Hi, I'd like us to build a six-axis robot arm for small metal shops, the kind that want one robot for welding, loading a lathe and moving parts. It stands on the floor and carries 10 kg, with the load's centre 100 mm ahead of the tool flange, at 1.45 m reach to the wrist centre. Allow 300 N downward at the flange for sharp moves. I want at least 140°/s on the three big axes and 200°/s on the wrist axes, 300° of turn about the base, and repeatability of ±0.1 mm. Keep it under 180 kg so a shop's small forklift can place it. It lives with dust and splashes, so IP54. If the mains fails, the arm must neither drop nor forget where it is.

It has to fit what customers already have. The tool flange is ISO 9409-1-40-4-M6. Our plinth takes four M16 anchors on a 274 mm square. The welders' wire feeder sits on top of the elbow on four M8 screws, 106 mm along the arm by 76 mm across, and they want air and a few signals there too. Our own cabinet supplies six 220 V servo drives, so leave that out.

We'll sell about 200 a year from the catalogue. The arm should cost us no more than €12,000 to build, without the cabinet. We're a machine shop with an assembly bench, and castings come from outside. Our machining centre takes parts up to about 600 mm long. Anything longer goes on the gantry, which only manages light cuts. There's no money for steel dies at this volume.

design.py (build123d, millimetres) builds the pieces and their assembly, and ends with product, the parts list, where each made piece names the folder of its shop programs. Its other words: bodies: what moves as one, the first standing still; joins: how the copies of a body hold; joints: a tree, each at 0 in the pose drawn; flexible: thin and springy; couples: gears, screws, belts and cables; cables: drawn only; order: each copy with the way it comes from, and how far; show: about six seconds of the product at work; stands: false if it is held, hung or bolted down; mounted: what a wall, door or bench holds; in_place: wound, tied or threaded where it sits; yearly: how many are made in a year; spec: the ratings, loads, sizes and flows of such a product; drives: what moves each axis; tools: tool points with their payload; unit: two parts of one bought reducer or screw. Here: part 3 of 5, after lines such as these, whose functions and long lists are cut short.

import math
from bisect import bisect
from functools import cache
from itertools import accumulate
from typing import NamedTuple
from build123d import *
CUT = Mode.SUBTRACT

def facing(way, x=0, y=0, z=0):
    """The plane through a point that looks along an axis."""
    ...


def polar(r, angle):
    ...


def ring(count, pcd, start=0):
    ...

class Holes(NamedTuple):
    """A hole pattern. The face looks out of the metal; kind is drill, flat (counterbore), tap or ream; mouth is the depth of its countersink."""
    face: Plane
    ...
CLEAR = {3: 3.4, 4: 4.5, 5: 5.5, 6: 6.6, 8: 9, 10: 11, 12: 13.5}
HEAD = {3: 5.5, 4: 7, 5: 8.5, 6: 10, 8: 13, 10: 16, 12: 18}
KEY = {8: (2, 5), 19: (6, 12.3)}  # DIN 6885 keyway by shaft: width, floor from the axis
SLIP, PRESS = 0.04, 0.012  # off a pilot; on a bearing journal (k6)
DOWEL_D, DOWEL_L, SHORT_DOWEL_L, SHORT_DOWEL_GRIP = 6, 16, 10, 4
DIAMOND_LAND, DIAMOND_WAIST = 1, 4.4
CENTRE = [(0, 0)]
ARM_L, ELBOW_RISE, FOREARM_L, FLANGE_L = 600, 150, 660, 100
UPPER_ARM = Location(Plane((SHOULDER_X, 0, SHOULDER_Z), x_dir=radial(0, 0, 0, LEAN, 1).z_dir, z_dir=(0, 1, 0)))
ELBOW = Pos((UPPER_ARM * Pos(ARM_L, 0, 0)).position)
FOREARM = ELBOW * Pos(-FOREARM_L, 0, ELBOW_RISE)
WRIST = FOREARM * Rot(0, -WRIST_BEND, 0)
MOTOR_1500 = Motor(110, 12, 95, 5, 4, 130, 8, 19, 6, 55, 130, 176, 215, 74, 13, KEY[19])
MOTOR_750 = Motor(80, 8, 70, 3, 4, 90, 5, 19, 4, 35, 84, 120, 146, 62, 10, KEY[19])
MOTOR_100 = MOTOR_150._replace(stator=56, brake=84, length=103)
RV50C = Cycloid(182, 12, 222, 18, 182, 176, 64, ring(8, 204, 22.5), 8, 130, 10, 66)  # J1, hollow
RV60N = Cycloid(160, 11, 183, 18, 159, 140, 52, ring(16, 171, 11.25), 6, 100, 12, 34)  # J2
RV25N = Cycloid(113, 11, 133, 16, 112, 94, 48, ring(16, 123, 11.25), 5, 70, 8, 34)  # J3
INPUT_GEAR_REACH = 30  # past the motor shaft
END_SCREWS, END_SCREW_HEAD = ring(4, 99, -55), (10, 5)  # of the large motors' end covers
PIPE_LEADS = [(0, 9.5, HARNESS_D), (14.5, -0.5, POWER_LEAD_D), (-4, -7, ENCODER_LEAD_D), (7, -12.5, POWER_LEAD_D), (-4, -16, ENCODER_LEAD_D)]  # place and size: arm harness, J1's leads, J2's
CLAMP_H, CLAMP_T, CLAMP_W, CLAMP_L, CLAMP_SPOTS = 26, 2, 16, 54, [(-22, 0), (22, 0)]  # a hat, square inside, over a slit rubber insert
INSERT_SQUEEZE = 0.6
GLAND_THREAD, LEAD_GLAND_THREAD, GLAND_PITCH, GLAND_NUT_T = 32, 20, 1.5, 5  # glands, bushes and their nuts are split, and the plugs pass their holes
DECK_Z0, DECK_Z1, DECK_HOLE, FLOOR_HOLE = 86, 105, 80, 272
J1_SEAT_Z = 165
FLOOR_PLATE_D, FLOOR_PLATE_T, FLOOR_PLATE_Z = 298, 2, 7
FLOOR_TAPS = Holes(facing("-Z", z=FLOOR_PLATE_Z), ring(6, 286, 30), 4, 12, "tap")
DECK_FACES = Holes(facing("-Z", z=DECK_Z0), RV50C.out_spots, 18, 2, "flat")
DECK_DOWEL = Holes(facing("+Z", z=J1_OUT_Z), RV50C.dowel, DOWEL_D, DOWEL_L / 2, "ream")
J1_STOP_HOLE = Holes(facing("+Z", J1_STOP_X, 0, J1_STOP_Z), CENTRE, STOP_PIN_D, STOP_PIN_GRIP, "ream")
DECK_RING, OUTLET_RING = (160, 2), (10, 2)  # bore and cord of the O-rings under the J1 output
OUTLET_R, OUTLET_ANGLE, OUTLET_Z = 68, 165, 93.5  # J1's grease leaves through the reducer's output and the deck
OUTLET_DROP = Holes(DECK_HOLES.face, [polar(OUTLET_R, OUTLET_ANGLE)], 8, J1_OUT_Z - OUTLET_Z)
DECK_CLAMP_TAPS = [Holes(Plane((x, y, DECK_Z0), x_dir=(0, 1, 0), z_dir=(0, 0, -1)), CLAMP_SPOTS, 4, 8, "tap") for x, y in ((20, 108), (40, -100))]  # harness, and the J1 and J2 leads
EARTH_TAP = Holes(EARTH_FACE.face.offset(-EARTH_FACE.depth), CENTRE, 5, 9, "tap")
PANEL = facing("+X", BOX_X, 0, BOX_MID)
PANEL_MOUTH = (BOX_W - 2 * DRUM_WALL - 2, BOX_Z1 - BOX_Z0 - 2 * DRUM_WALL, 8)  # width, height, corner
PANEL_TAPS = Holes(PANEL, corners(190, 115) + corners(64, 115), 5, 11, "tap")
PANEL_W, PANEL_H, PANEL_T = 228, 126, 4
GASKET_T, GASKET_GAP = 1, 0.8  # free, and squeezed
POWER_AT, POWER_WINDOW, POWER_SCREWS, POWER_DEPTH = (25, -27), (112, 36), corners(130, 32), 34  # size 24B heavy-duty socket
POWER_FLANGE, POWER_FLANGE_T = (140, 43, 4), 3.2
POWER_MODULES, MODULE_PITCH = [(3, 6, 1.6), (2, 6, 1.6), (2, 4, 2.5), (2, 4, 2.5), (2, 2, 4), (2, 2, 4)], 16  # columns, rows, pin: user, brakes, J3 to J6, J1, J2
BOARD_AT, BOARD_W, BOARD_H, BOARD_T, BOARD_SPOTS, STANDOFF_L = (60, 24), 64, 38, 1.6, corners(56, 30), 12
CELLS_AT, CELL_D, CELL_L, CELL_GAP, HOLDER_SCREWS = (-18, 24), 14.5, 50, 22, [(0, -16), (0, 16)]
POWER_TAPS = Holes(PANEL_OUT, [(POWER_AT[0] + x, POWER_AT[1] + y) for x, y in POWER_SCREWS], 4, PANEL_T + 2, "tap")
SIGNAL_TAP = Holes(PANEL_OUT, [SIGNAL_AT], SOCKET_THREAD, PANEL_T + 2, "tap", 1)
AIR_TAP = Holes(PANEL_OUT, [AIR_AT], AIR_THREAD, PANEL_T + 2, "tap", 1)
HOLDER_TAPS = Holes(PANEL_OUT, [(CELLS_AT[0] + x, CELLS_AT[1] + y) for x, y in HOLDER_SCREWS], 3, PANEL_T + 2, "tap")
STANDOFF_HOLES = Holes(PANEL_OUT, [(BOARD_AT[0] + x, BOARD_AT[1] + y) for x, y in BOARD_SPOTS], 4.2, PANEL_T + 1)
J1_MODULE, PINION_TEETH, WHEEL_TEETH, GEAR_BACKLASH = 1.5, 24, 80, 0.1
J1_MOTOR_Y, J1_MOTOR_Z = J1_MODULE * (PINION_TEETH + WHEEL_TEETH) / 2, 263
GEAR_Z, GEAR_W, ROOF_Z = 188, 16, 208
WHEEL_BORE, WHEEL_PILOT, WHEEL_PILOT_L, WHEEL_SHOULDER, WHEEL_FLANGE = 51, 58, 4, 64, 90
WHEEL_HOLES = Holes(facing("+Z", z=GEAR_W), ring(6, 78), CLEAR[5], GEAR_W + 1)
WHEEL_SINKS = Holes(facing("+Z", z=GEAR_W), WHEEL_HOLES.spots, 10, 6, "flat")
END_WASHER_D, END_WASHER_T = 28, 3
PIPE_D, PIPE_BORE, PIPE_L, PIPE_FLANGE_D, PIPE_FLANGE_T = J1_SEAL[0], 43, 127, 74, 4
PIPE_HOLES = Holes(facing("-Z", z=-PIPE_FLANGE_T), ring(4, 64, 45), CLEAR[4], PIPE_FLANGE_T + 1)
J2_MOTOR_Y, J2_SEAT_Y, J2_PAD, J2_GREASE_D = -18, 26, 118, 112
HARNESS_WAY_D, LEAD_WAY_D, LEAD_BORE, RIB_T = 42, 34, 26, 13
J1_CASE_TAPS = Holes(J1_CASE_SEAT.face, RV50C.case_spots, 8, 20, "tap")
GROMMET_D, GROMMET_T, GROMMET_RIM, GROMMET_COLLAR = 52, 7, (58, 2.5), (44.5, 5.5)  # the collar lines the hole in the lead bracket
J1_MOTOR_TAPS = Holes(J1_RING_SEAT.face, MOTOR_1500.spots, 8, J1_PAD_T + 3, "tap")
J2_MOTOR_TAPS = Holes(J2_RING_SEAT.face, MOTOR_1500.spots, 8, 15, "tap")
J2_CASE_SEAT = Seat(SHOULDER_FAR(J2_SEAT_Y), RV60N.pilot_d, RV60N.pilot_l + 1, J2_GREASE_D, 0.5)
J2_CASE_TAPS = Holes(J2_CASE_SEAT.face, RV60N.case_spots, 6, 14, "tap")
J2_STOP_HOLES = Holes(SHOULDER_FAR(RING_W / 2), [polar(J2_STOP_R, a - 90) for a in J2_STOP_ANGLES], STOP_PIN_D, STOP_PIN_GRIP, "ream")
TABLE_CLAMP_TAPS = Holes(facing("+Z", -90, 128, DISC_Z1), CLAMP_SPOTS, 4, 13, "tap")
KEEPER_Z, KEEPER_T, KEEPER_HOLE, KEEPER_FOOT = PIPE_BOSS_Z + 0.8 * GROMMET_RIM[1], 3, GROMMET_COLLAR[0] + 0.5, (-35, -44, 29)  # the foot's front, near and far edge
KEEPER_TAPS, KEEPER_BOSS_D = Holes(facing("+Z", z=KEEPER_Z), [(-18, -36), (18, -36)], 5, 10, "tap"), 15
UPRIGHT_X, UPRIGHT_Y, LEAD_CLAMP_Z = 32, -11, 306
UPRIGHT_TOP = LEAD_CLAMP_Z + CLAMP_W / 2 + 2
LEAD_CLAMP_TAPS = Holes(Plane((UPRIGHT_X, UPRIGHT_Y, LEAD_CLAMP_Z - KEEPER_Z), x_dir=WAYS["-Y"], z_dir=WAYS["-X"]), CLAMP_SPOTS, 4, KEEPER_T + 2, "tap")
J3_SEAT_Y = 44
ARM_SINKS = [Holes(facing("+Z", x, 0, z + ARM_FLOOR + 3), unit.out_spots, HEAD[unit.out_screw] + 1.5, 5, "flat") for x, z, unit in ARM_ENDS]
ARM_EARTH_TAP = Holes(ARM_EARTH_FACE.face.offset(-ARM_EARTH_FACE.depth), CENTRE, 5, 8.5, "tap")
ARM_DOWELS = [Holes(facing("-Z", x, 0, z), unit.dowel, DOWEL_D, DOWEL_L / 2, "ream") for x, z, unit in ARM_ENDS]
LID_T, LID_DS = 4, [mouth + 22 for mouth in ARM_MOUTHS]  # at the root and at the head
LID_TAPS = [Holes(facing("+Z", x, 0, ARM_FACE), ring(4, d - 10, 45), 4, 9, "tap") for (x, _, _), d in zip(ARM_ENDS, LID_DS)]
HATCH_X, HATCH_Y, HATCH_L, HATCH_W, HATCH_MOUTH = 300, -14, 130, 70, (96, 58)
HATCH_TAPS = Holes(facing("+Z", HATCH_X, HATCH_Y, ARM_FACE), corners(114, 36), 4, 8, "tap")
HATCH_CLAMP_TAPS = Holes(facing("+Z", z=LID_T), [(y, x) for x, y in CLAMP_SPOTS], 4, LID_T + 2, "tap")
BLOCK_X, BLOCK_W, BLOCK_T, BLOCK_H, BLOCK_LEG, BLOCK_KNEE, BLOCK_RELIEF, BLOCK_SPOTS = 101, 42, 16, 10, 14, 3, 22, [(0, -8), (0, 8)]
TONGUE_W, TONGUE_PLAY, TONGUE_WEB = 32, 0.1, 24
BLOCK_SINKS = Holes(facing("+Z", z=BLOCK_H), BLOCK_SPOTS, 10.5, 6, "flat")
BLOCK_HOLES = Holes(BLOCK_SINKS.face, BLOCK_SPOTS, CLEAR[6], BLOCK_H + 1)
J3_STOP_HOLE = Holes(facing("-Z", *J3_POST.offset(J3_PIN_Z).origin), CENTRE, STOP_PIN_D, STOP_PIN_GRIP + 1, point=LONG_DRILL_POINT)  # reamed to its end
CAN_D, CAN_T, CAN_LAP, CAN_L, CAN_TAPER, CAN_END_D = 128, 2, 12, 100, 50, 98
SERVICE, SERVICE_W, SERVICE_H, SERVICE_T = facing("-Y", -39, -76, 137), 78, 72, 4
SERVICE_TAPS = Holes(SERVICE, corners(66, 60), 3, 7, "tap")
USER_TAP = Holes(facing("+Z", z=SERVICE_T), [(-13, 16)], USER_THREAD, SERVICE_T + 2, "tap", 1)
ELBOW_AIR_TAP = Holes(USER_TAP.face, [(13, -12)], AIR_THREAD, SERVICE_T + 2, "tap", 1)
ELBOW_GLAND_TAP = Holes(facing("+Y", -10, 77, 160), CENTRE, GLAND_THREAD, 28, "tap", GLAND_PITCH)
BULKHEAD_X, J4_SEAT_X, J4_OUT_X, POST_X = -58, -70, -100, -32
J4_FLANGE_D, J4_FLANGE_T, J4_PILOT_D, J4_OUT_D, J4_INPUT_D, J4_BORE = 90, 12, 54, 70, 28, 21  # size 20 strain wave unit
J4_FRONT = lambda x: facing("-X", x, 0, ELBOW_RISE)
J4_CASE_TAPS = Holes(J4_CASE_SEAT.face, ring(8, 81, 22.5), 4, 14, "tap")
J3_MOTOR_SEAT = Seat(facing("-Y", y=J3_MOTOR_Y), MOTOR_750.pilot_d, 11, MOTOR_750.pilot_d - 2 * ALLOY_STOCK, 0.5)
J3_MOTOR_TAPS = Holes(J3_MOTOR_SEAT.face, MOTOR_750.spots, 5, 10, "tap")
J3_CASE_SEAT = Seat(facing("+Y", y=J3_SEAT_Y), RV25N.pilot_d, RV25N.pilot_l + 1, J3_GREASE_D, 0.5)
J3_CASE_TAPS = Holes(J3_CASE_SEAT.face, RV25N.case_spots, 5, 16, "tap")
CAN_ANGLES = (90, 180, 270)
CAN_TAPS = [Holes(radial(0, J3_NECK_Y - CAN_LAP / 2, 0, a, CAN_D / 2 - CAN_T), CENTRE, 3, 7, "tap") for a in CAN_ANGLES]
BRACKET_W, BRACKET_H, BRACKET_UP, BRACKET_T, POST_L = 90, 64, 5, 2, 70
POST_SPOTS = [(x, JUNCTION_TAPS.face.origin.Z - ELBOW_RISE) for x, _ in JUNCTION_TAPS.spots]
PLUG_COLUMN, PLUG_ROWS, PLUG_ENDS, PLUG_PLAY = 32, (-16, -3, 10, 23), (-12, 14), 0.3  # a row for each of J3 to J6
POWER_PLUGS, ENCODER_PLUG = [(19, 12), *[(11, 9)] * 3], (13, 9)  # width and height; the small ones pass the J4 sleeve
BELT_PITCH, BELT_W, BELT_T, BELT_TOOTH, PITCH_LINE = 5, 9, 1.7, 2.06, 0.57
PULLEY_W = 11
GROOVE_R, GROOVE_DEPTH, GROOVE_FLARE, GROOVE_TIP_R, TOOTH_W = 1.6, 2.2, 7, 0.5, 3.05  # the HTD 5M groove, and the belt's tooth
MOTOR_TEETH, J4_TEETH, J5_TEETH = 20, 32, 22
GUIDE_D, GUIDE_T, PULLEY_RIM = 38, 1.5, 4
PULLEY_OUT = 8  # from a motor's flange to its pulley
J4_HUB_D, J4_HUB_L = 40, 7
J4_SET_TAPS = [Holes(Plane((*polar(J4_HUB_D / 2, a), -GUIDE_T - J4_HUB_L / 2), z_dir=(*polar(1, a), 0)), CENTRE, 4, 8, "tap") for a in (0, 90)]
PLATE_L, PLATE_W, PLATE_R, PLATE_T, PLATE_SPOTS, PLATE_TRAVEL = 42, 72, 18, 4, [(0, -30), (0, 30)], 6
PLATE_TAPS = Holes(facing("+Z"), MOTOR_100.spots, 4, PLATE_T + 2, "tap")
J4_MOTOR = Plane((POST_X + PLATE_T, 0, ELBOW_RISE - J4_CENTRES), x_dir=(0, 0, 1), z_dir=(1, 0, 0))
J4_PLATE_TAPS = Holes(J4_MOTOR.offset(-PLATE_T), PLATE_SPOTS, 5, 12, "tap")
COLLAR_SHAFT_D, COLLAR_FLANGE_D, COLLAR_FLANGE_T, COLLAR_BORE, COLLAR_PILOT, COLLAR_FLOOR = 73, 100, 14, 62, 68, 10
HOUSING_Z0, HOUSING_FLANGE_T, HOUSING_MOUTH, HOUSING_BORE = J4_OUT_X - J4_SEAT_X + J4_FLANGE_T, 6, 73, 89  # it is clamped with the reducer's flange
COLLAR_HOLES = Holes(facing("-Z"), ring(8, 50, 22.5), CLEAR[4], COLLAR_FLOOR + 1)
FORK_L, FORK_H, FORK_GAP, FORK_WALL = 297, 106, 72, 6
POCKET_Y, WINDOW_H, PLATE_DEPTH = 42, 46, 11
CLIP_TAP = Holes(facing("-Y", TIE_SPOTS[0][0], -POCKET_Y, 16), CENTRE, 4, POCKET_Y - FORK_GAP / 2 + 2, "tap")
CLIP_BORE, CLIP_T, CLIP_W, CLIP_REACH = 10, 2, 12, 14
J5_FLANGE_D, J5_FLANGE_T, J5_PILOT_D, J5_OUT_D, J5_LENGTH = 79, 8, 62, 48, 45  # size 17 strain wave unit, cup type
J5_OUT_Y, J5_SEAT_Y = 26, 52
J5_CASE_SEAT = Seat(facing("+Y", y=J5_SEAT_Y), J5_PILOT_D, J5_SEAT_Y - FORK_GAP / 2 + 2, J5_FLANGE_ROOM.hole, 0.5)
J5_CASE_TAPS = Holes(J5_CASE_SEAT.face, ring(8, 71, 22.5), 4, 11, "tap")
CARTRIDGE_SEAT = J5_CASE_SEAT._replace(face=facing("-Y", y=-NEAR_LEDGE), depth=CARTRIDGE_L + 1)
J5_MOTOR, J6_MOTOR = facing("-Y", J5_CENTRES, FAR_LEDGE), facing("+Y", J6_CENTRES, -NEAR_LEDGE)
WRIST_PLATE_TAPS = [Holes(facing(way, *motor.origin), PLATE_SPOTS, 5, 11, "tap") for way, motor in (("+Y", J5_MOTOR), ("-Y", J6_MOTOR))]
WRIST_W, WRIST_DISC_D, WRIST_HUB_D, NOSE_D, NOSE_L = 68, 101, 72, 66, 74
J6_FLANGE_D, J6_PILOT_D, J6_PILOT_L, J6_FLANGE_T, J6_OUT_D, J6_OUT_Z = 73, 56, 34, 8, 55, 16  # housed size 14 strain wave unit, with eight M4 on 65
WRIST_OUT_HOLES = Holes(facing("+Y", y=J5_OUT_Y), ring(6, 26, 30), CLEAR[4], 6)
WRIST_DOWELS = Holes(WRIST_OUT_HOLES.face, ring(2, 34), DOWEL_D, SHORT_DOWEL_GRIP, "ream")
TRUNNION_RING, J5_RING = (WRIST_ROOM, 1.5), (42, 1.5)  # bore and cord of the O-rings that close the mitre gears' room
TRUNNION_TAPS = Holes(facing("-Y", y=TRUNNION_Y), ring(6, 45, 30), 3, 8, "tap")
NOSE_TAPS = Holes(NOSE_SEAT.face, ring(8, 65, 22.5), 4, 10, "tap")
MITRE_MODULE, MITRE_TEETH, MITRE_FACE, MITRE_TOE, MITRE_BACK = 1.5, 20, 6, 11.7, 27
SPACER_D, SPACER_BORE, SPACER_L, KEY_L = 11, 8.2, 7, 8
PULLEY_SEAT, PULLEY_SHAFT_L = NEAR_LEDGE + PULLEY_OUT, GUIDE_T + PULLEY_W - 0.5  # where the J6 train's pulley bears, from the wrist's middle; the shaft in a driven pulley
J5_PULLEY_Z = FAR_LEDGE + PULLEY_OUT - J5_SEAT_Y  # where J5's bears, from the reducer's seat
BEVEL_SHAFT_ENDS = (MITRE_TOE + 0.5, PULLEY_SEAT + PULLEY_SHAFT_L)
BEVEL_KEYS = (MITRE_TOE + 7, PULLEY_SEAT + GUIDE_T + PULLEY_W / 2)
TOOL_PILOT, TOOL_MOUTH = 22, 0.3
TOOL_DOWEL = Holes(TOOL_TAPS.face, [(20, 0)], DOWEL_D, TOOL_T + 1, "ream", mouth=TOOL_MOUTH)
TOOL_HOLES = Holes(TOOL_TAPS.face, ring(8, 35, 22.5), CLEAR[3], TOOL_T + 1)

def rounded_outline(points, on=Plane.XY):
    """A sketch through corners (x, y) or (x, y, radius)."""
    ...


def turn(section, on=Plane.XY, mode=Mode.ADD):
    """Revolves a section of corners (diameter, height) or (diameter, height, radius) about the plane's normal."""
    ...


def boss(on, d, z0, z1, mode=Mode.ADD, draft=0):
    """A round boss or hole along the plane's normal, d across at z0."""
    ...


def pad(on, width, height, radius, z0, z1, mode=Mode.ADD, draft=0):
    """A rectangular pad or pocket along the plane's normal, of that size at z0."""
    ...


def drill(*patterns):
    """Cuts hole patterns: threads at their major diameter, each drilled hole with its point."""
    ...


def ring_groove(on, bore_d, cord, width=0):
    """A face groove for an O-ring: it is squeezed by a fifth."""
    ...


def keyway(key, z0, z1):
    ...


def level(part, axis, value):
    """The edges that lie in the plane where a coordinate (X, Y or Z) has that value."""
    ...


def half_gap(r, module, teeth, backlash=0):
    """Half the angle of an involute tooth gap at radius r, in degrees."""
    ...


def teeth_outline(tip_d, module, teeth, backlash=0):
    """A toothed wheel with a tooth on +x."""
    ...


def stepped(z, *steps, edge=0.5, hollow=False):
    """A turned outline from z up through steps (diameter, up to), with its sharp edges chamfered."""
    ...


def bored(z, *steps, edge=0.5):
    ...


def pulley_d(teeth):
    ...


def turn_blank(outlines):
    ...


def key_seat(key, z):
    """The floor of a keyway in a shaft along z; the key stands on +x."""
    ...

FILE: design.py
BLOCK_FLANK = [(BLOCK_W / 2, -BLOCK_LEG), (BLOCK_W / 2, -BLOCK_KNEE), (BLOCK_W / 2 - (BLOCK_H + BLOCK_KNEE) * math.tan(math.radians(BLOCK_RELIEF)), BLOCK_H)]
BLOCK_OUTLINE = BLOCK_FLANK + [(-y, z) for y, z in BLOCK_FLANK[::-1]]


def make_stop_block():
    with BuildPart() as block:
        extrude(rounded_outline(BLOCK_OUTLINE, facing("+X")), BLOCK_T / 2, both=True)
        pad(Plane.XY, BLOCK_T, TONGUE_W, 0, -BLOCK_LEG, 0, CUT)
        drill(BLOCK_HOLES, BLOCK_SINKS)
    return block.part


# ================================================================ Sheet metal
CAN_INSIDE = [(0, CAN_T), (CAN_END_D - 2 * CAN_T, CAN_T, 8), (CAN_D - 2 * CAN_T, CAN_TAPER, 30), (CAN_D - 2 * CAN_T, CAN_L)]
CAN_HOLES = [Holes(Plane((*polar(CAN_D / 2, a - 90), CAN_L - CAN_LAP / 2), z_dir=(*polar(1, a - 90), 0)), CENTRE, CLEAR[3], CAN_T + 1) for a in CAN_ANGLES]


def make_motor_can():
    with BuildPart() as can:
        turn(CAN_INSIDE + [(0, CAN_L)])
        offset(amount=CAN_T, openings=can.faces().sort_by(Axis.Z)[-1])
        drill(*CAN_HOLES)
    return can.part


def plain_holes(spots, screw):
    with Locations(spots):
        Circle(CLEAR[screw] / 2, mode=CUT)


def connector_plate_blank():
    with BuildSketch() as blank:
        RectangleRounded(PANEL_W, PANEL_H, 4)
        with Locations(POWER_AT):
            RectangleRounded(*POWER_WINDOW, 2, mode=CUT)
        plain_holes(PANEL_TAPS.spots, 5)
    return blank.sketch


PANEL_HOLES = (POWER_TAPS, SIGNAL_TAP, AIR_TAP, HOLDER_TAPS, STANDOFF_HOLES)


def make_connector_plate():
    with BuildPart() as plate:
        extrude(connector_plate_blank(), PANEL_T)
        drill(*PANEL_HOLES)
    return plate.part


def panel_gasket_blank():
    with BuildSketch() as blank:
        RectangleRounded(PANEL_W, PANEL_H, 4)
        RectangleRounded(*PANEL_MOUTH, mode=CUT)
        plain_holes(PANEL_TAPS.spots, 5)
    return blank.sketch


def make_panel_gasket():
    with BuildPart() as gasket:
        extrude(panel_gasket_blank(), GASKET_T)
    return gasket.part


def floor_plate_blank():
    with BuildSketch() as blank:
        Circle(FLOOR_PLATE_D / 2)
        plain_holes(FLOOR_TAPS.spots, 4)
    return blank.sketch


def make_floor_plate():
    with BuildPart() as plate:
        extrude(floor_plate_blank(), FLOOR_PLATE_T)
    return plate.part


def floor_gasket_blank():
    with BuildSketch() as blank:
        add(floor_plate_blank())
        Circle(FLOOR_HOLE / 2, mode=CUT)
    return blank.sketch


def make_floor_gasket():
    with BuildPart() as gasket:
        extrude(floor_gasket_blank(), GASKET_T)
    return gasket.part


def arm_lid_blank(end):
    with BuildSketch() as blank:
        Circle(LID_DS[end] / 2)
        Circle(GLAND_THREAD / 2 + 0.15, mode=CUT)
        plain_holes(LID_TAPS[end].spots, 4)
    return blank.sketch


def make_root_lid():
    with BuildPart() as lid:
        extrude(arm_lid_blank(0), LID_T)
    return lid.part


def make_arm_lid():
    with BuildPart() as lid:
        extrude(arm_lid_blank(1), LID_T)
    return lid.part


def arm_hatch_blank():
    with BuildSketch() as blank:
        RectangleRounded(HATCH_L, HATCH_W, 14)
        plain_holes(HATCH_TAPS.spots, 4)
    return blank.sketch


def make_arm_hatch():
    with BuildPart() as hatch:
        extrude(arm_hatch_blank(), LID_T)
        drill(HATCH_CLAMP_TAPS)
    return hatch.part


def service_plate_blank():
    with BuildSketch() as blank:
        RectangleRounded(SERVICE_W, SERVICE_H, 6)
        plain_holes(SERVICE_TAPS.spots, 3)
    return blank.sketch


def make_service_plate():
    with BuildPart() as plate:
        extrude(service_plate_blank(), SERVICE_T)
        drill(USER_TAP, ELBOW_AIR_TAP)
    return plate.part


def plug_bracket_blank():
    with BuildSketch() as blank:
        with Locations((0, BRACKET_UP)):
            RectangleRounded(BRACKET_W, BRACKET_H, 10)
        Circle(LEAD_GLAND_THREAD / 2 + 0.15, mode=CUT)
        plain_holes(POST_SPOTS, 4)
        for row, power in zip(PLUG_ROWS, POWER_PLUGS):
            for side, (width, height) in ((-1, power), (1, ENCODER_PLUG)):
                with Locations((side * PLUG_COLUMN, row)):
                    Rectangle(width + PLUG_PLAY, height + PLUG_PLAY, mode=CUT)
    return blank.sketch


def make_plug_bracket():
    with BuildPart() as bracket:
        extrude(plug_bracket_blank(), BRACKET_T)
    return bracket.part


def motor_plate_blank():
    with BuildSketch() as blank:
        RectangleRounded(PLATE_L, PLATE_W, PLATE_R)
        Circle(MOTOR_100.pilot_d / 2 + 0.15, mode=CUT)
        with Locations(PLATE_SPOTS):
            SlotCenterToCenter(PLATE_TRAVEL, CLEAR[5], mode=CUT)
    return blank.sketch


def make_motor_plate():
    with BuildPart() as plate:
        extrude(motor_plate_blank(), -PLATE_T)
        drill(PLATE_TAPS)
    return plate.part


def inner_guide_blank():
    with BuildSketch() as blank:
        Circle(GUIDE_D / 2)
        Circle(MOTOR_100.shaft_d / 2 + 0.15, mode=CUT)
        Rectangle(KEY[8][1] + 0.2, KEY[8][0] + 0.4, align=(Align.MIN, Align.CENTER), mode=CUT)
    return blank.sketch


def make_inner_belt_guide():
    with BuildPart() as guide:
        extrude(inner_guide_blank(), GUIDE_T)
    return guide.part


def outer_guide_blank():
    with BuildSketch() as blank:
        Circle(GUIDE_D / 2)
        plain_holes(CENTRE, 3)
    return blank.sketch


def make_outer_belt_guide():
    with BuildPart() as guide:
        extrude(outer_guide_blank(), GUIDE_T)
    return guide.part


def make_harness_clamp():
    half, t = CLAMP_H / 2, CLAMP_T
    side = [(CLAMP_L / 2, 0), (half, 0, 2 * t), (half, CLAMP_H, t)]
    back = [(half + t, CLAMP_H + t, 2 * t), (half + t, t, t), (CLAMP_L / 2, t)]
    mirrored = lambda points: [(-x, *rest) for x, *rest in points[::-1]]
    with BuildPart() as clamp:
        extrude(rounded_outline(side + mirrored(side) + mirrored(back) + back, facing("-Y")), CLAMP_W / 2, both=True)
        drill(Holes(facing("+Z", z=t), CLAMP_SPOTS, CLEAR[4], t + 1))
    return clamp.part


def keeper_foot():
    """The lead bracket's foot, as far as the bend."""
    front, near, far = KEEPER_FOOT
    bend = UPRIGHT_X - KEEPER_T
    with BuildSketch() as foot:
        add(rounded_outline([(bend, near, 3), (bend, far, 6), (front, far, 16), (front, near, 8)]))
        Circle(KEEPER_HOLE / 2, mode=CUT)
        plain_holes(KEEPER_TAPS.spots, 5)
    return foot.sketch


def make_lead_bracket():
    x, t, top = UPRIGHT_X, KEEPER_T, UPRIGHT_TOP - KEEPER_Z
    with BuildPart() as bracket:
        extrude(keeper_foot(), t)
        upright = [(x - t - 1, 0), (x + t, 0, 2 * t), (x + t, top), (x, top), (x, t, t), (x - t - 1, t)]
        extrude(rounded_outline(upright, facing("-Y", y=UPRIGHT_Y)), CLAMP_L / 2, both=True)
        drill(LEAD_CLAMP_TAPS)
    return bracket.part


def make_battery_board():
    with BuildPart() as board:
        pad(Plane.XY, BOARD_W, BOARD_H, 0, 0, BOARD_T)
        drill(Holes(facing("+Z", z=BOARD_T), BOARD_SPOTS, 3.2, BOARD_T + 1))
    return board.part


# ================================================================ Bought units
def add_key(key, z, length):
    with BuildSketch(key_seat(key, z)) as outline:
        SlotOverall(length, key[0] - SLIP / 2)
    extrude(outline.sketch, key[0])


def pilot_ring(pilot_d, cord=2):
    """Bore and cord of the O-ring that seals round a pilot."""
    return pilot_d - 1.6 * cord, cord


def motor_body(motor, z0, z1):
    """The eight-sided body, hollowed at the corners for the key."""
    with BuildSketch(Plane.XY.offset(z0)) as body:
        Rectangle(motor.side, motor.side)
        chamfer(body.vertices(), motor.side / 4.2)
        with Locations(ring(4, motor.pcd, 45)):
            Circle(HEAD[motor.screw] * 0.72, mode=CUT)
    extrude(body.sketch, z1 - z0)


def shaft_tap(shaft_d, on):
    return Holes(on, CENTRE, *{8: (3, 10), 19: (6, 20)}[shaft_d], "tap")


def power_plug(motor):
    """The middle of the power and brake plug."""
    return Vector(motor.side / 2 + motor.plug / 2, 0, round(motor.length * 0.41))


def encoder_plug(motor):
    return Vector(motor.side / 2 + motor.plug / 2, 0, (motor.brake + motor.length) / 2)


@cache
def make_stator(motor):
    with BuildPart() as stator:
        pad(Plane.XY, motor.side, motor.side, motor.side / 12, 0, motor.flange)
        motor_body(motor, motor.flange, motor.stator)
        turn([(0, 0), (motor.pilot_d - SLIP, 0), (motor.pilot_d - SLIP, 0.5 - motor.pilot_l), (motor.pilot_d - 1, -motor.pilot_l), (0, -motor.pilot_l)])
        pad(Plane(power_plug(motor), (0, 1, 0), (1, 0, 0)), 1.7 * motor.plug, 1.7 * motor.plug, 2, -motor.plug / 2 - 1, motor.plug / 2)
        if motor is MOTOR_1500:  # the lid of its plug
            pad(Plane(power_plug(motor), (0, 1, 0), (1, 0, 0)), 1.7 * motor.plug + 4, 1.7 * motor.plug + 4, 2, motor.plug / 2 - 1, motor.plug / 2 + 2)
        boss(Plane.XY, motor.shaft_d * 1.35 + 0.1, -motor.pilot_l, motor.stator, CUT)
        boss(Plane.XY, motor.side / 2 + 1, motor.flange + 3, motor.stator - 3, CUT)
        drill(Holes(facing("-Z"), [(x, -y) for x, y in motor.spots], CLEAR[motor.screw], motor.flange + 0.1))
    return stator.part


@cache
def make_rotor(motor):
    journal = motor.shaft_d * 1.35
    with BuildPart() as rotor:
        turn([(0, -motor.shaft_l), (motor.shaft_d - 0.8, -motor.shaft_l), (motor.shaft_d - SLIP / 2, 0.4 - motor.shaft_l), (motor.shaft_d - SLIP / 2, -motor.shoulder), (journal, -motor.shoulder),
              (journal, motor.flange + 3.1), (motor.side / 2, motor.flange + 3.1), (motor.side / 2, motor.stator - 3.1), (journal, motor.stator - 3.1),
              (journal, motor.stator + 8), (motor.side * 0.6, motor.stator + 8), (motor.side * 0.6, motor.stator + 12), (motor.shaft_d * 0.6, motor.stator + 12),  # brake disc
              (motor.shaft_d * 0.6, motor.brake + 5), (motor.encoder_d * 0.6, motor.brake + 5), (motor.encoder_d * 0.6, motor.brake + 6), (0, motor.brake + 6)])  # code disc
        add_key(motor.key, -(motor.shaft_l + motor.shoulder + 2) / 2, motor.shaft_l - motor.shoulder - 5)
        drill(shaft_tap(motor.shaft_d, facing("-Z", z=-motor.shaft_l)))
    return rotor.part


@cache
def make_brake(motor):
    with BuildPart() as brake:
        motor_body(motor, motor.stator, motor.brake)
        chamfer(level(brake, "Z", motor.brake), motor.side / 80)
        if motor is MOTOR_1500:
            d, height = END_SCREW_HEAD
            for x, y in END_SCREWS:
                turn([(0, 0), (d, 0), (d, height, 1), (d / 2, height), (d / 2, 2), (0, 2)], facing("+Z", x, y, motor.brake))
        boss(Plane.XY, motor.shaft_d * 1.35 + 1, motor.stator, motor.brake, CUT)
        boss(Plane.XY, motor.side * 0.6 + 2, motor.stator + 7.8, motor.stator + 12.2, CUT)
    return brake.part


@cache
def make_encoder(motor):
    with BuildPart() as encoder:
        turn([(0, motor.brake), (motor.encoder_d, motor.brake), (motor.encoder_d - 1, motor.length, motor.encoder_d / 12), (0, motor.length)])
        reach = motor.side / 2 + motor.plug
        pad(facing("+Z", reach / 2), reach, 2.4 * motor.plug, 3, motor.brake + 1, motor.length - 2)
        if motor is MOTOR_1500:  # the cap's foot, and the lid of its plug
            boss(Plane.XY, motor.encoder_d + 5, motor.brake, motor.brake + 4)
            pad(Plane(encoder_plug(motor), (0, 1, 0), (1, 0, 0)), 2.4 * motor.plug + 2, motor.length - motor.brake + 2, 2, motor.plug / 2 - 4, motor.plug / 2)
        boss(Plane.XY, motor.encoder_d * 0.7, motor.brake, motor.brake + 9, CUT)
    return encoder.part


def case_ring_z(unit):
    return -unit.pilot_l / 2


def make_cycloid_case(unit):
    race, (groove_d, cord), z = unit.out_d - 10, pilot_ring(unit.pilot_d), case_ring_z(unit)
    pilot = unit.pilot_d - SLIP
    with BuildPart() as case:
        turn([(race, -unit.pilot_l), (pilot - 2, -unit.pilot_l), (pilot, 1 - unit.pilot_l), (pilot, z - 0.7 * cord), (groove_d, z - 0.7 * cord), (groove_d, z + 0.7 * cord), (pilot, z + 0.7 * cord),
              (pilot, 0), (unit.flange_d, 0), (unit.flange_d, unit.flange_t), (unit.body_d, unit.flange_t), (unit.body_d, unit.length - 12), (race, unit.length - 12),
              (race, unit.length - 24), (race - 14, unit.length - 24), (race - 14, 2), (race, 2)])
        drill(Holes(facing("-Z"), unit.case_spots, CLEAR[unit.case_screw], unit.flange_t + 0.1))
    return case.part


def output_taps(unit):
    return Holes(facing("+Z", z=unit.length), unit.out_spots, unit.out_screw, 2 * unit.out_screw + 2, "tap")


OUTPUT_RING, PIPE_RING = (44, 2), (PIPE_D + 4, 2)  # round the hollow of each cycloidal output, inside its screws
PIPE_TAPS = Holes(facing("+Z", z=RV50C.length), PIPE_HOLES.spots, 4, 7, "tap")


def make_cycloid_output(unit):
    race, face = unit.out_d - 10.1, facing("+Z", z=unit.length)
    mouth = PIPE_D if unit is RV50C else unit.bore
    with BuildPart() as output:
        turn([(unit.bore, 2 - unit.pilot_l), (race, 2 - unit.pilot_l), (race, 1.95), (race - 14, 1.95), (race - 14, unit.length - 23.95), (race, unit.length - 23.95),
              (race, unit.length - 11.5), (unit.out_d - SLIP, unit.length - 11.5), (unit.out_d - SLIP, unit.length - 1), (unit.out_d - 2, unit.length),
              (mouth + 1.6, unit.length), (mouth, unit.length - 0.8), (mouth, unit.length - 14), (unit.bore, unit.length - 15)])
        ring_groove(face, *(PIPE_RING if unit is RV50C else OUTPUT_RING))
        drill(output_taps(unit), Holes(face, unit.dowel, DOWEL_D, DOWEL_L / 2 + 1, "ream"))
        if unit is RV50C:
            ring_groove(face, *DECK_RING)
            drill(PIPE_TAPS, Holes(face, [polar(OUTLET_R, -OUTLET_ANGLE)], OUTLET_DROP.d, unit.length + unit.pilot_l))
    return output.part


WHEEL_TAPS = Holes(facing("-Z", z=J1_SEAT_Z - GEAR_Z), WHEEL_HOLES.spots, 5, 9, "tap")


def make_j1_input():
    top = J1_SEAT_Z - GEAR_Z
    with BuildPart() as sleeve:
        turn([(WHEEL_BORE, top - 3), (WHEEL_PILOT - 1, top - 3), (WHEEL_PILOT - SLIP, top - 2.5), (WHEEL_PILOT - SLIP, top), (WHEEL_FLANGE, top), (WHEEL_FLANGE, 1.9 - RV50C.pilot_l),
              (RV50C.bore - 0.1, 1.9 - RV50C.pilot_l), (RV50C.bore - 0.1, 40), (WHEEL_BORE, 40)])
        drill(WHEEL_TAPS)
    return sleeve.part


def make_input_gear(motor, unit):
    """The reducer's sun gear, from the motor shaft's shoulder."""
    shaft = motor.shaft_l - motor.shoulder
    with BuildPart() as gear:
        turn([(0, 0), (unit.bore - 1, 0), (unit.bore - 1, shaft + 5), (14, shaft + 12), (14, shaft + INPUT_GEAR_REACH - 12), (0, shaft + INPUT_GEAR_REACH - 12)])
        extrude(Pos(0, 0, shaft + INPUT_GEAR_REACH - 12) * teeth_outline(20, 1.25, 14), 12)
        boss(Plane.XY, motor.shaft_d, 0, shaft + 1, CUT)
        boss(Plane.XY, CLEAR[6], 0, shaft + INPUT_GEAR_REACH, CUT)
        keyway(motor.key, 0, shaft + 1)
    return gear.part


J4_OUT_Z = J4_SEAT_X - J4_OUT_X
J4_PULLEY_X = J4_MOTOR.origin.X - PULLEY_OUT - GUIDE_T - PULLEY_W
J4_OUT_TAPS = Holes(facing("+Z", z=J4_OUT_Z), COLLAR_HOLES.spots, 4, 9, "tap")
J5_OUT_TAPS = Holes(facing("-Z", z=J5_OUT_Y - J5_SEAT_Y), WRIST_OUT_HOLES.spots, 4, 9, "tap")
J6_OUT_TAPS = Holes(facing("+Z", z=J6_OUT_Z), TOOL_HOLES.spots, 3, 7, "tap")
J5_INPUT_TAP = shaft_tap(8, facing("+Z", z=J5_PULLEY_Z + PULLEY_SHAFT_L))
J6_INPUT_TAP = shaft_tap(8, facing("-Z", z=BEVEL_SHAFT_ENDS[0] - NOSE_L))
J6_RING, J6_RING_Z = pilot_ring(J6_PILOT_D, 1.5), -5

def make_j4_case():
    with BuildPart() as case:
        turn([(32.1, -12), (J4_PILOT_D - 1, -12), (J4_PILOT_D - SLIP, -11.5), (J4_PILOT_D - SLIP, 0), (J4_FLANGE_D, 0), (J4_FLANGE_D, J4_FLANGE_T), (72, J4_FLANGE_T), (72, 20),
              (60.1, 20), (60.1, 16), (64.1, 14), (60.1, 12), (60.1, 6), (49, 6), (49, -0.1), (32.1, -0.1)])
        drill(Holes(facing("-Z"), J4_CASE_TAPS.spots, CLEAR[4], J4_FLANGE_T + 0.1))
    return case.part


def make_j4_output():
    with BuildPart() as output:
        turn([(J4_BORE, 6.1), (60, 6.1), (60, 12), (64, 14), (60, 16), (60, 20.5), (J4_OUT_D - SLIP, 20.5), (J4_OUT_D - SLIP, J4_OUT_Z - 0.5), (J4_OUT_D - 1, J4_OUT_Z), (J4_BORE, J4_OUT_Z)])
        drill(J4_OUT_TAPS)
    return output.part


def make_j4_input():
    hub, end = J4_SEAT_X - J4_PULLEY_X + GUIDE_T + J4_HUB_L, J4_SEAT_X - J4_PULLEY_X - PULLEY_W
    with BuildPart() as generator:
        turn([(J4_BORE, end), (J4_INPUT_D - 1, end), (J4_INPUT_D - SLIP / 2, end + 0.5), (J4_INPUT_D - SLIP / 2, hub), (32, hub), (32, 0), (48, 0), (48, 5.9), (J4_BORE, 5.9)])
    return generator.part


def make_j5_case():
    face, bore_d = J5_OUT_Y - J5_SEAT_Y, J5_OUT_D + 0.1
    back = face + J5_LENGTH
    with BuildPart() as case:
        turn([(bore_d, face + 4), (J5_PILOT_D - 1, face + 4), (J5_PILOT_D - SLIP, face + 4.5), (J5_PILOT_D - SLIP, 0), (J5_FLANGE_D, 0), (J5_FLANGE_D, J5_FLANGE_T), (60, J5_FLANGE_T), (58, back - 2),
              (28, back - 2), (26, back), (11.1, back), (11.1, J5_FLANGE_T), (44.1, J5_FLANGE_T), (44.1, face + 13), (bore_d, face + 13), (bore_d, face + 10), (bore_d + 4, face + 8), (bore_d, face + 6)])
        drill(Holes(facing("-Z"), J5_CASE_TAPS.spots, CLEAR[4], J5_FLANGE_T + 0.1))
    return case.part


def make_j5_output():
    """The crossed roller's inner ring, with the flexspline's cup."""
    face, d = J5_OUT_Y - J5_SEAT_Y, J5_OUT_D - SLIP
    with BuildPart() as output:
        turn([(0, face), (d - 1, face), (d, face + 0.5), (d, face + 6), (d + 4, face + 8), (d, face + 10), (d, face + 12.9), (44, face + 12.9), (44, J5_FLANGE_T - 0.1), (42, J5_FLANGE_T - 0.1), (42, face + 14), (0, face + 14)])
        ring_groove(J5_OUT_TAPS.face, *J5_RING)
        drill(J5_OUT_TAPS, Holes(J5_OUT_TAPS.face, WRIST_DOWELS.spots, DOWEL_D, SHORT_DOWEL_L - SHORT_DOWEL_GRIP + 0.5, "ream"))
    return output.part


def make_j5_input():
    end = J5_INPUT_TAP.face.origin.Z
    with BuildPart() as generator:
        turn([(0, 0), (41.9, 0), (41.9, J5_FLANGE_T - 0.1), (11, J5_FLANGE_T - 0.1), (11, J5_PULLEY_Z), (8 - SLIP / 2, J5_PULLEY_Z), (8 - SLIP / 2, end - 0.4), (7.2, end), (0, end)])
        add_key(KEY[8], J5_PULLEY_Z + GUIDE_T + PULLEY_W / 2, KEY_L)
        drill(J5_INPUT_TAP)
    return generator.part


def make_j6_case():
    (groove_d, cord), pilot = J6_RING, J6_PILOT_D - SLIP
    groove = [(pilot, J6_RING_Z - 0.7 * cord), (groove_d, J6_RING_Z - 0.7 * cord), (groove_d, J6_RING_Z + 0.7 * cord), (pilot, J6_RING_Z + 0.7 * cord)]
    with BuildPart() as case:
        turn([(11.1, -J6_PILOT_L), (J6_PILOT_D - 1, -J6_PILOT_L), (pilot, 0.5 - J6_PILOT_L), *groove, (pilot, 0), (J6_FLANGE_D, 0), (J6_FLANGE_D, J6_FLANGE_T - 0.5), (J6_FLANGE_D - 1, J6_FLANGE_T),
              (43.1, J6_FLANGE_T), (43.1, 6), (47.1, 4), (43.1, 2), (43.1, -10), (36, -10), (36, -17), (11.1, -17)])
        drill(Holes(facing("-Z"), NOSE_TAPS.spots, CLEAR[4], J6_FLANGE_T + 0.1))
    return case.part


def make_j6_output():
    with BuildPart() as output:
        turn([(0, -9.9), (43, -9.9), (43, 2), (47, 4), (43, 6), (43, J6_FLANGE_T + 0.3), (J6_OUT_D, J6_FLANGE_T + 0.3), (J6_OUT_D, J6_OUT_Z), (TOOL_PILOT - SLIP, J6_OUT_Z),
              (TOOL_PILOT - SLIP, J6_OUT_Z + 1.2), (TOOL_PILOT - 1, J6_OUT_Z + 1.6), (0, J6_OUT_Z + 1.6)])
        drill(J6_OUT_TAPS, Holes(J6_OUT_TAPS.face, TOOL_DOWEL.spots, DOWEL_D, SHORT_DOWEL_L - SHORT_DOWEL_GRIP + 0.5, "ream"))
    return output.part


def make_j6_input():
    end, shoulder = J6_INPUT_TAP.face.origin.Z, MITRE_BACK - NOSE_L
    with BuildPart() as generator:
        turn([(0, end), (7.2, end), (8 - SLIP / 2, end + 0.4), (8 - SLIP / 2, shoulder), (11, shoulder), (11, -16.9), (35, -16.9), (35, -10.1), (0, -10.1)])
        add_key(KEY[8], BEVEL_KEYS[0] - NOSE_L, KEY_L)
        drill(J6_INPUT_TAP)
    return generator.part


def make_mitre_gear():
    """The cone's apex is the origin."""
    cone = MITRE_MODULE * MITRE_TEETH / 2 * math.sqrt(2)
    toe, slant = 1 - MITRE_FACE / cone, math.sqrt(0.5)
    heel = lambda rise, scale=1: (2 * (cone + rise) * slant * scale, (cone - rise) * slant * scale)
    back_cone = Plane((0, 0, cone / slant), x_dir=(slant, 0, -slant), z_dir=(slant, 0, slant))
    radii = [cone + MITRE_MODULE * k for k in (-1.25, 0, 1.2)]
    flank = [polar(r, half_gap(r, MITRE_MODULE, 2 * cone / MITRE_MODULE, backlash=0.15)) for r in radii]
    with BuildSketch(back_cone) as gap:
        with BuildLine():
            ThreePointArc(flank)
            ThreePointArc([(x, -y) for x, y in flank])
            for x, y in (flank[0], flank[-1]):
                Line((x, y), (x, -y))
        make_face()
    with BuildPart() as cutter:
        loft([gap.sketch.faces()[0].transform_geometry(Matrix([[k, 0, 0, 0], [0, k, 0, 0], [0, 0, k, 0]])) for k in (0.6, 1.1)])
    with BuildPart() as gear:
        turn([(8, MITRE_TOE), (18.6, MITRE_TOE), heel(MITRE_MODULE, toe), heel(MITRE_MODULE), heel(-3), (22, heel(-3)[1]), (22, MITRE_BACK - 3.5), (12, MITRE_BACK - 3.5), (12, MITRE_BACK), (8, MITRE_BACK)])
        add([Rot(0, 0, (k + 0.5) * 360 / MITRE_TEETH) * cutter.part for k in range(MITRE_TEETH)], mode=CUT)
        keyway(KEY[8], MITRE_TOE - 1, MITRE_BACK)
    return gear.part


def make_belt(centres, teeth):
    """From the motor's pulley at the origin to the driven one on x; the teeth are drawn on the free spans."""
    r0, r1 = pulley_d(MOTOR_TEETH) / 2 + 0.02, pulley_d(teeth) / 2 + 0.02
    angle = math.degrees(math.acos((r0 - r1) / centres))
    with BuildPart() as belt:
        with BuildSketch():
            for grow, mode in ((BELT_T, Mode.ADD), (0, CUT)):
                near, (x, y) = polar(r0 + grow, angle), polar(r1 + grow, angle)
                with BuildLine():
                    ThreePointArc(near, (-math.copysign(r0 + grow, centres), 0), (near[0], -near[1]))
                    ThreePointArc((centres + x, y), (centres + math.copysign(r1 + grow, centres), 0), (centres + x, -y))
                    Line(near, (centres + x, y))
                    Line((near[0], -near[1]), (centres + x, -y))
                make_face(mode=mode)
            for side in (1, -1):
                start, along = Vector(polar(r0, side * angle)), Vector(polar(math.copysign(1, centres), side * (angle - 90)))
                with Locations([Location(start + along * s, side * angle + 90) for s in range(12, int(abs(centres)) - 12, BELT_PITCH)]):
                    SlotCenterPoint((0, 0.25), (0, BELT_TOOTH - TOOTH_W / 2), TOOTH_W)
        extrude(amount=BELT_W)
    return belt.part


# ================================================================ Standard parts
def hex_socket(across, top, depth):
    with BuildSketch(Plane.XY.offset(top)) as socket:
        RegularPolygon(across / 2, 6, major_radius=False)
    extrude(socket.sketch, -depth, mode=CUT)


@cache
def make_screw(standard):
    """ISO 4762 socket cap, ISO 7380 button head and ISO 4026 set screws."""
    kind, size = standard.split(" M")
    d, length = map(int, size.split("x"))
    tip = min(0.12 * d, 0.6)
    shank = [(0, -length), (d - 2 * tip, -length), (d, tip - length), (d, 0)]
    with BuildPart() as screw:
        if kind == "ISO4762":
            turn(shank + [(HEAD[d], 0), (HEAD[d], 0.9 * d), (0.9 * HEAD[d], d), (0, d)])
            hex_socket({3: 2.5, 4: 3, 5: 4, 6: 5, 8: 6, 10: 8, 12: 10}[d], d, 0.55 * d)
        elif kind == "ISO7380":
            turn(shank + [(1.9 * d, 0), (1.9 * d, 0.08 * d), (1.5 * d, 0.36 * d), (0.85 * d, 0.55 * d), (0, 0.55 * d)])
            hex_socket({3: 2, 4: 2.5, 5: 3, 6: 4, 8: 5}[d], 0.55 * d, 0.35 * d)
        else:
            turn(shank + [(0, 0)])
            hex_socket(d / 2, 0, 0.39 * length)
    return screw.part


@cache
def make_ring(bore_d, outside, width):
    """Washers, standoffs and buffers; without a bore, dowels and cells."""
    with BuildPart() as piece:
        turn_blank((stepped(0, (outside, width), edge=0.5), [(0, 0), (0, width)]) if not bore_d else ([(outside, 0), (outside, width)], [(bore_d, 0), (bore_d, width)]))
    return piece.part


@cache
def make_diamond_pin():
    """The shank lies below z = 0 and the head above, with its two lands toward +y and -y."""
    half, land, waist = DOWEL_L / 2, DIAMOND_LAND / 2, DIAMOND_WAIST / 2
    crest = math.sqrt(((DOWEL_D - SLIP) / 2) ** 2 - land ** 2)
    with BuildPart() as pin:
        turn([(0, -half), (DOWEL_D - 1, -half), (DOWEL_D + PRESS, 0.5 - half), (DOWEL_D + PRESS, 0), (DOWEL_D - SLIP, 0), (DOWEL_D - SLIP, half - 2), (DOWEL_D - 1.2, half), (0, half)])
        with BuildSketch() as relief:
            Polygon((land, DOWEL_D), (land, crest), (waist, 0), (land, -crest), (land, -DOWEL_D), (DOWEL_D, -DOWEL_D), (DOWEL_D, DOWEL_D), align=None)
            mirror(about=Plane.YZ)
        extrude(relief.sketch, half, dir=(0, 0, 1), mode=CUT)
    return pin.part


@cache
def make_o_ring(bore_d, cord):
    with BuildPart() as seal:
        Torus((bore_d + cord) / 2, cord / 2)
    return seal.part


@cache
def make_bearing(size, outer):
    """The inner ring with its raceway, or the outer one with balls and seals."""
    bore_d, outside, width = size
    split = bore_d + 0.3 * (outside - bore_d)
    raceway = lambda d: [(d, 0.3 * width), (d - 0.2 * width, 0.4 * width), (d - 0.2 * width, 0.6 * width), (d, 0.7 * width)]
    with BuildPart() as bearing:
        if outer:
            lip = outside - 0.3 * (outside - bore_d)
            turn([(split + 0.1, 0.3), (lip, 0.3), (lip, 0), (outside - 0.6, 0), (outside, 0.3), (outside, width - 0.3), (outside - 0.6, width), (lip, width), (lip, width - 0.3), (split + 0.1, width - 0.3),
                  *raceway(split + 0.1)[::-1]])
        else:
            turn_blank(([(split, 0), *raceway(split), (split, width)], bored(0, (bore_d, width), edge=0.4)))
    return bearing.part


def make_lip_seal(size):
    shaft_d, outside, width = size
    with BuildPart() as seal:
        turn([(outside, 0.5), (outside - 1, 0), (outside - 3.5, 0), (outside - 3.5, width - 2), (shaft_d + 4, width - 2), (shaft_d + 3, 1.5), (shaft_d - 0.3, 2.2), (shaft_d + 1.5, width), (outside, width)])
    return seal.part


def make_circlip(bore_d, outside, width):
    with BuildPart() as clip:
        turn_blank(([(outside, 0), (outside, width)], [(bore_d, 0), (bore_d, width)]))
        pad(facing("+Z", outside / 2), outside / 2, 3, 0, 0, width, CUT)
    return clip.part


def make_key():
    with BuildPart() as key:
        with BuildSketch():
            SlotOverall(KEY_L - SLIP, KEY[8][0])
        extrude(amount=KEY[8][0])
    return key.part


def hexagon(across, height):
    with BuildSketch() as outline:
        RegularPolygon(across / 2, 6, major_radius=False)
    extrude(outline.sketch, height)


def cable_holes(holes, z0, z1):
    for x, y, d in holes:
        boss(facing("+Z", x, y), d, z0, z1, CUT)


def make_gland(thread, height, holes):
    with BuildPart() as gland:
        hexagon(thread + 4, 5)
        turn([(0, -10), (thread, -10), (thread, 5), (thread + 3, 5), (thread + 3, height - 2, 3), (thread - 6, height), (0, height)])
        cable_holes(holes, -10, height)
    return gland.part


def make_gland_nut(thread):
    with BuildPart() as nut:
        hexagon(thread + 6, GLAND_NUT_T)
        cable_holes([(0, 0, thread)], 0, GLAND_NUT_T)
    return nut.part


def make_grommet():
    with BuildPart() as grommet:
        turn_blank((stepped(-GROMMET_T, (GROMMET_D + 0.8, 0), GROMMET_RIM, GROMMET_COLLAR, edge=0.8), [(0, -GROMMET_T), (0, GROMMET_COLLAR[1])]))
        cable_holes(PIPE_LEADS, -GROMMET_T, GROMMET_COLLAR[1])
    return grommet.part


def make_insert(holes):
    """It lies along z, a little larger than its clamp."""
    with BuildPart() as insert:
        pad(Plane.XY, CLAMP_H + INSERT_SQUEEZE, CLAMP_H + INSERT_SQUEEZE, CLAMP_T + 0.5, -CLAMP_W / 2, CLAMP_W / 2)
        cable_holes(holes, -CLAMP_W / 2, CLAMP_W / 2)
    return insert.part


def make_clip():
    """A P-clip; its screw stands on the origin, and its loop lies along x."""
    loop = facing("+X", 0, CLIP_REACH, CLIP_BORE / 2 + CLIP_T)
    with BuildPart() as clip:
        pad(facing("+Z", 0, CLIP_REACH / 2 - 3), CLIP_W, CLIP_REACH + 6, 2, 0, CLIP_T)
        boss(loop, CLIP_BORE + 2 * CLIP_T - 0.2, -CLIP_W / 2, CLIP_W / 2)
        boss(loop, CLIP_BORE, -CLIP_W / 2, CLIP_W / 2, CUT)
        drill(Holes(facing("+Z", z=CLIP_T), CENTRE, CLEAR[4], CLIP_T + 0.1))
    return clip.part


def make_lead_grommet():
    half = RIB_T / 2
    with BuildPart() as grommet:
        turn_blank((stepped(-half, (LEAD_WAY_D + 1.5, half), (LEAD_WAY_D + 6, half + 2), edge=0.8), bored(-half, (LEAD_BORE, half + 2), edge=1)))
    return grommet.part


def make_fitting(thread, across, barrel, height, bore_d, passage=0):
    """A threaded bulkhead socket or air coupling."""
    with BuildPart() as fitting:
        hexagon(across, 3)
        turn([(0, -10), (thread, -10), (thread, 3), (barrel, 3), (barrel, height, 1), (0, height)])
        if bore_d:
            boss(Plane.XY, bore_d, 1, height, CUT)
        if passage:
            boss(Plane.XY, passage, -10, 1, CUT)
    return fitting.part


def module_x(k):
    return (k - (len(POWER_MODULES) - 1) / 2) * MODULE_PITCH


def make_power_socket():
    width, height = POWER_WINDOW
    with BuildPart() as socket:
        pad(Plane.XY, *POWER_FLANGE, GASKET_GAP, GASKET_GAP + POWER_FLANGE_T)
        pad(Plane.XY, width - 1, height - 1, 3, -POWER_DEPTH, GASKET_GAP)
        pad(Plane.XY, width - 6, height - 6, 2, -16, GASKET_GAP + POWER_FLANGE_T, CUT)
        drill(Holes(facing("-Z"), POWER_SCREWS, CLEAR[4], GASKET_GAP + POWER_FLANGE_T))
        for k, (columns, rows, pin) in enumerate(POWER_MODULES):
            with Locations(Plane.XY.offset(-16)), Locations((module_x(k), 0)), GridLocations(13 / columns, 26 / rows, columns, rows):
                Cylinder(pin / 2, 11, align=(Align.CENTER, Align.CENTER, Align.MIN))
    return socket.part


def make_socket_gasket():
    with BuildPart() as gasket:
        with BuildSketch():
            RectangleRounded(*POWER_FLANGE)
            RectangleRounded(*POWER_WINDOW, 2, mode=CUT)
            plain_holes(POWER_SCREWS, 4)
        extrude(amount=GASKET_T)
    return gasket.part


def cell_axis(side):
    return facing("+Y", side * CELL_GAP / 2, -CELL_L / 2, 2 + CELL_D / 2)


def make_cell_holder():
    with BuildPart() as holder:
        pad(Plane.XY, CELL_GAP + CELL_D + 3, CELL_L - 6, 2, 0, 3)
        for side in (-1, 1):
            boss(cell_axis(side), CELL_D + 2.6, 12, CELL_L - 12)
            boss(cell_axis(side), CELL_D, 0, CELL_L, CUT)
        pad(Plane.XY, 60, 60, 0, 4.6 + CELL_D / 2, 30, CUT)
        drill(Holes(facing("+Z", z=3), HOLDER_SCREWS, CLEAR[3], 3.1))
    return holder.part


POST_TAP = Holes(facing("+Z", z=POST_L), CENTRE, 4, 10, "tap")


def make_post():
    with BuildPart() as post:
        hexagon(7, POST_L)
        turn([(0, 0), (4, 0), (4, -7.5), (3, -8), (0, -8)])
        drill(POST_TAP)
    return post.part


def make_plug(width, height):
    """A mated pair. The socket's collar bears on the panel's front, and its two wings snap out behind; the plug's latch is on top."""
    front, rear = PLUG_ENDS
    with BuildPart() as pair:
        pad(Plane.XY, width, height, 0.5, front, rear)
        pad(Plane.XY, width + 2, height + 1.6, 0.5, -1.5, 0)
        for side in (-1, 1):
            wing = [(width / 2 - 0.5, BRACKET_T + 0.1), (width / 2 + 0.65, BRACKET_T + 0.1), (width / 2, BRACKET_T + 4), (width / 2 - 0.5, BRACKET_T + 4)]
            extrude(rounded_outline([(side * x, z) for x, z in wing], facing("-Y")), 2, both=True)
            pad(facing("+Z", side * (width / 2 - 1.2)), 0.8, height, 0, 0.5, rear - 4, CUT)
        pad(facing("+Z", 0, height / 2), 4, 1.6, 0, rear - 6, rear, CUT)
        pad(facing("+Z", 0, height / 2 - 0.5), 3, 0.8, 0, rear - 7, rear - 1)
    return pair.part


# ================================================================ Where things sit
FLIP = Rot(180, 0, 0)
HERE = Location()
J1_UNIT = facing("-Z", z=J1_SEAT_Z).location
J1_MOTOR = J1_MOTOR_TAPS.face.location
J1_MESH = Rot(0, 0, 180 / PINION_TEETH)
J1_PINION_AT = Pos(0, J1_MOTOR_Y, GEAR_Z) * J1_MESH
J2_UNIT, J2_OUTPUT = J2_CASE_SEAT.face.location, UPPER_ARM * Pos(0, 0, J2_SEAT_Y)
J2_MOTOR = J2_MOTOR_TAPS.face.location * Rot(0, 0, -90)
J3_UNIT, J3_OUTPUT = ELBOW * J3_CASE_SEAT.face.location, UPPER_ARM * Pos(ARM_L, 0, J3_SEAT_Y)
J3_MOTOR = ELBOW * J3_MOTOR_SEAT.face.location
J4_UNIT, J4_SHAFT = ELBOW * J4_FRONT(J4_SEAT_X).location, ELBOW * J4_FRONT(J4_OUT_X).location
J4_PULLEY_AT = ELBOW * facing("+X", J4_PULLEY_X, 0, ELBOW_RISE).location
J5_UNIT, J5_OUTPUT = FOREARM * J5_CASE_SEAT.face.location, WRIST * J5_CASE_SEAT.face.location
BEVEL_AXIS, NOSE_AXIS = WRIST * facing("-Y").location, WRIST * facing("-X").location
J6_UNIT, J6_MESH = NOSE_AXIS * Pos(0, 0, NOSE_L), Rot(0, 0, 180 / MITRE_TEETH)
TRUNNION_AT = WRIST * TRUNNION_TAPS.face.location
TOOL = J6_UNIT * Pos(0, 0, J6_OUT_Z)
SMALL_MOTORS = [ELBOW * J4_MOTOR.location, FOREARM * J5_MOTOR.location, FOREARM * J6_MOTOR.location]
MOTOR_SEATS = [motor * FLIP * Pos(0, 0, PULLEY_OUT) for motor in SMALL_MOTORS]  # of the motors' pulleys
SHOULDERS = [BEVEL_AXIS * Pos(0, 0, PULLEY_SEAT), J5_UNIT * Pos(0, 0, J5_PULLEY_Z)]  # of the wrist's driven pulleys
CARTRIDGE_AT = FOREARM * CARTRIDGE_SEAT.face.location
BELT_AT = Pos(0, 0, GUIDE_T + (PULLEY_W - BELT_W) / 2)
PLATE = PANEL.offset(GASKET_GAP).location
BOARD = PLATE * Pos(*BOARD_AT, PANEL_T - STANDOFF_L) * FLIP
CELLS = PLATE * Pos(*CELLS_AT) * FLIP
LIDS = [UPPER_ARM * taps.face.location for taps in LID_TAPS]
HATCH = UPPER_ARM * HATCH_TAPS.face.location
KEEPER = KEEPER_TAPS.face.location
CLAMPS = [TABLE_CLAMP_TAPS.face.location, HATCH * FLIP * Rot(0, 0, 90), *(taps.face.location for taps in DECK_CLAMP_TAPS), KEEPER * LEAD_CLAMP_TAPS.face.location]
INSERTS = [clamp * Pos(0, 0, CLAMP_H / 2) * Rot(90, 0, 0) for clamp in CLAMPS]
CLIP = FOREARM * Plane(CLIP_TAP.face.offset(FORK_GAP / 2 - POCKET_Y).origin, x_dir=(-1, 0, 0), z_dir=(0, 1, 0)).location
BRACKET = ELBOW * facing("+X", POST_X + POST_L, 0, ELBOW_RISE).location
SERVICE_AT = ELBOW * SERVICE.location
GLANDS = [*(lid * Pos(0, 0, LID_T) for lid in LIDS), ELBOW * ELBOW_GLAND_TAP.face.location]
STOPS = J1_STOP_HOLE.places() + J2_STOP_HOLES.places() + [UPPER_ARM * place for place in J3_STOP_HOLE.places()]
EARTHS = [EARTH_TAP.face.location, UPPER_ARM * ARM_EARTH_TAP.face.location]
DIAMOND_PINS = DECK_DOWEL.places() + [UPPER_ARM * holes.places()[0] for holes in ARM_DOWELS]  # pressed in with the lands across the radius
PLATE_SEATS = [ELBOW * place for place in J4_PLATE_TAPS.places(PLATE_T)] + [FOREARM * place for taps in WRIST_PLATE_TAPS for place in taps.places(PLATE_T)]
MITRE_WASHERS = [axis * Pos(0, 0, MITRE_TOE) * FLIP for axis in (BEVEL_AXIS, NOSE_AXIS)]


def input_gear_at(place, motor):
    return place * FLIP * Pos(0, 0, motor.shoulder)


def over(link, holes, grip):
    """Where the heads bear: so far above the faces of one or more tapped patterns."""
    return [link * place for taps in ([holes] if isinstance(holes, Holes) else holes) for place in taps.places(grip)]


SCREWS = {  # name: standard, places
    "J1 case screw": ("ISO4762 M8x35", over(HERE, J1_CASE_TAPS, RV50C.flange_t)),
    "J1 output screw": ("ISO4762 M10x30", over(HERE, DECK_FACES, -DECK_FACES.depth)),
    "Centre gear screw": ("ISO4762 M5x16", over(Pos(0, 0, GEAR_Z), WHEEL_SINKS, -WHEEL_SINKS.depth)),
    "Pipe screw": ("ISO4762 M4x10", over(J1_UNIT, PIPE_TAPS, PIPE_FLANGE_T)),
    "Pinion screw": ("ISO4762 M6x40", [J1_PINION_AT * FLIP * Pos(0, 0, END_WASHER_T)]),
    "Large motor screw": ("ISO4762 M8x25", over(HERE, [J1_MOTOR_TAPS, J2_MOTOR_TAPS], MOTOR_1500.flange)),
    "J2 case screw": ("ISO4762 M6x30", over(HERE, J2_CASE_TAPS, RV60N.flange_t)),
    "Root screw": ("ISO4762 M12x35", over(UPPER_ARM, ARM_SINKS[0], -ARM_SINKS[0].depth)),  # class 12.9 at 55 kN each: friction carries 3700 N m, over the reducer's emergency-stop torque of 3000
    "Arm screw": ("ISO4762 M8x30", over(UPPER_ARM, ARM_SINKS[1], -ARM_SINKS[1].depth)),
    "Input gear screw": ("ISO4762 M6x45", [place * FLIP * Pos(0, 0, motor.shaft_l + INPUT_GEAR_REACH) for place, motor in ((J2_MOTOR, MOTOR_1500), (J3_MOTOR, MOTOR_750))]),
    "J3 case screw": ("ISO4762 M5x30", over(ELBOW, J3_CASE_TAPS, RV25N.flange_t)),
    "J3 motor screw": ("ISO4762 M5x16", over(ELBOW, J3_MOTOR_TAPS, MOTOR_750.flange)),
    "Can screw": ("ISO7380 M3x8", over(ELBOW, CAN_TAPS, CAN_T)),
    "J4 case screw": ("ISO4762 M4x30", over(ELBOW, J4_CASE_TAPS, J4_FLANGE_T + HOUSING_FLANGE_T)),
    "Collar screw": ("ISO4762 M4x16", over(J4_UNIT, J4_OUT_TAPS, COLLAR_FLOOR)),
    "Pulley set screw": ("ISO4026 M4x6", over(J4_PULLEY_AT, J4_SET_TAPS, -SLIP / 4)),
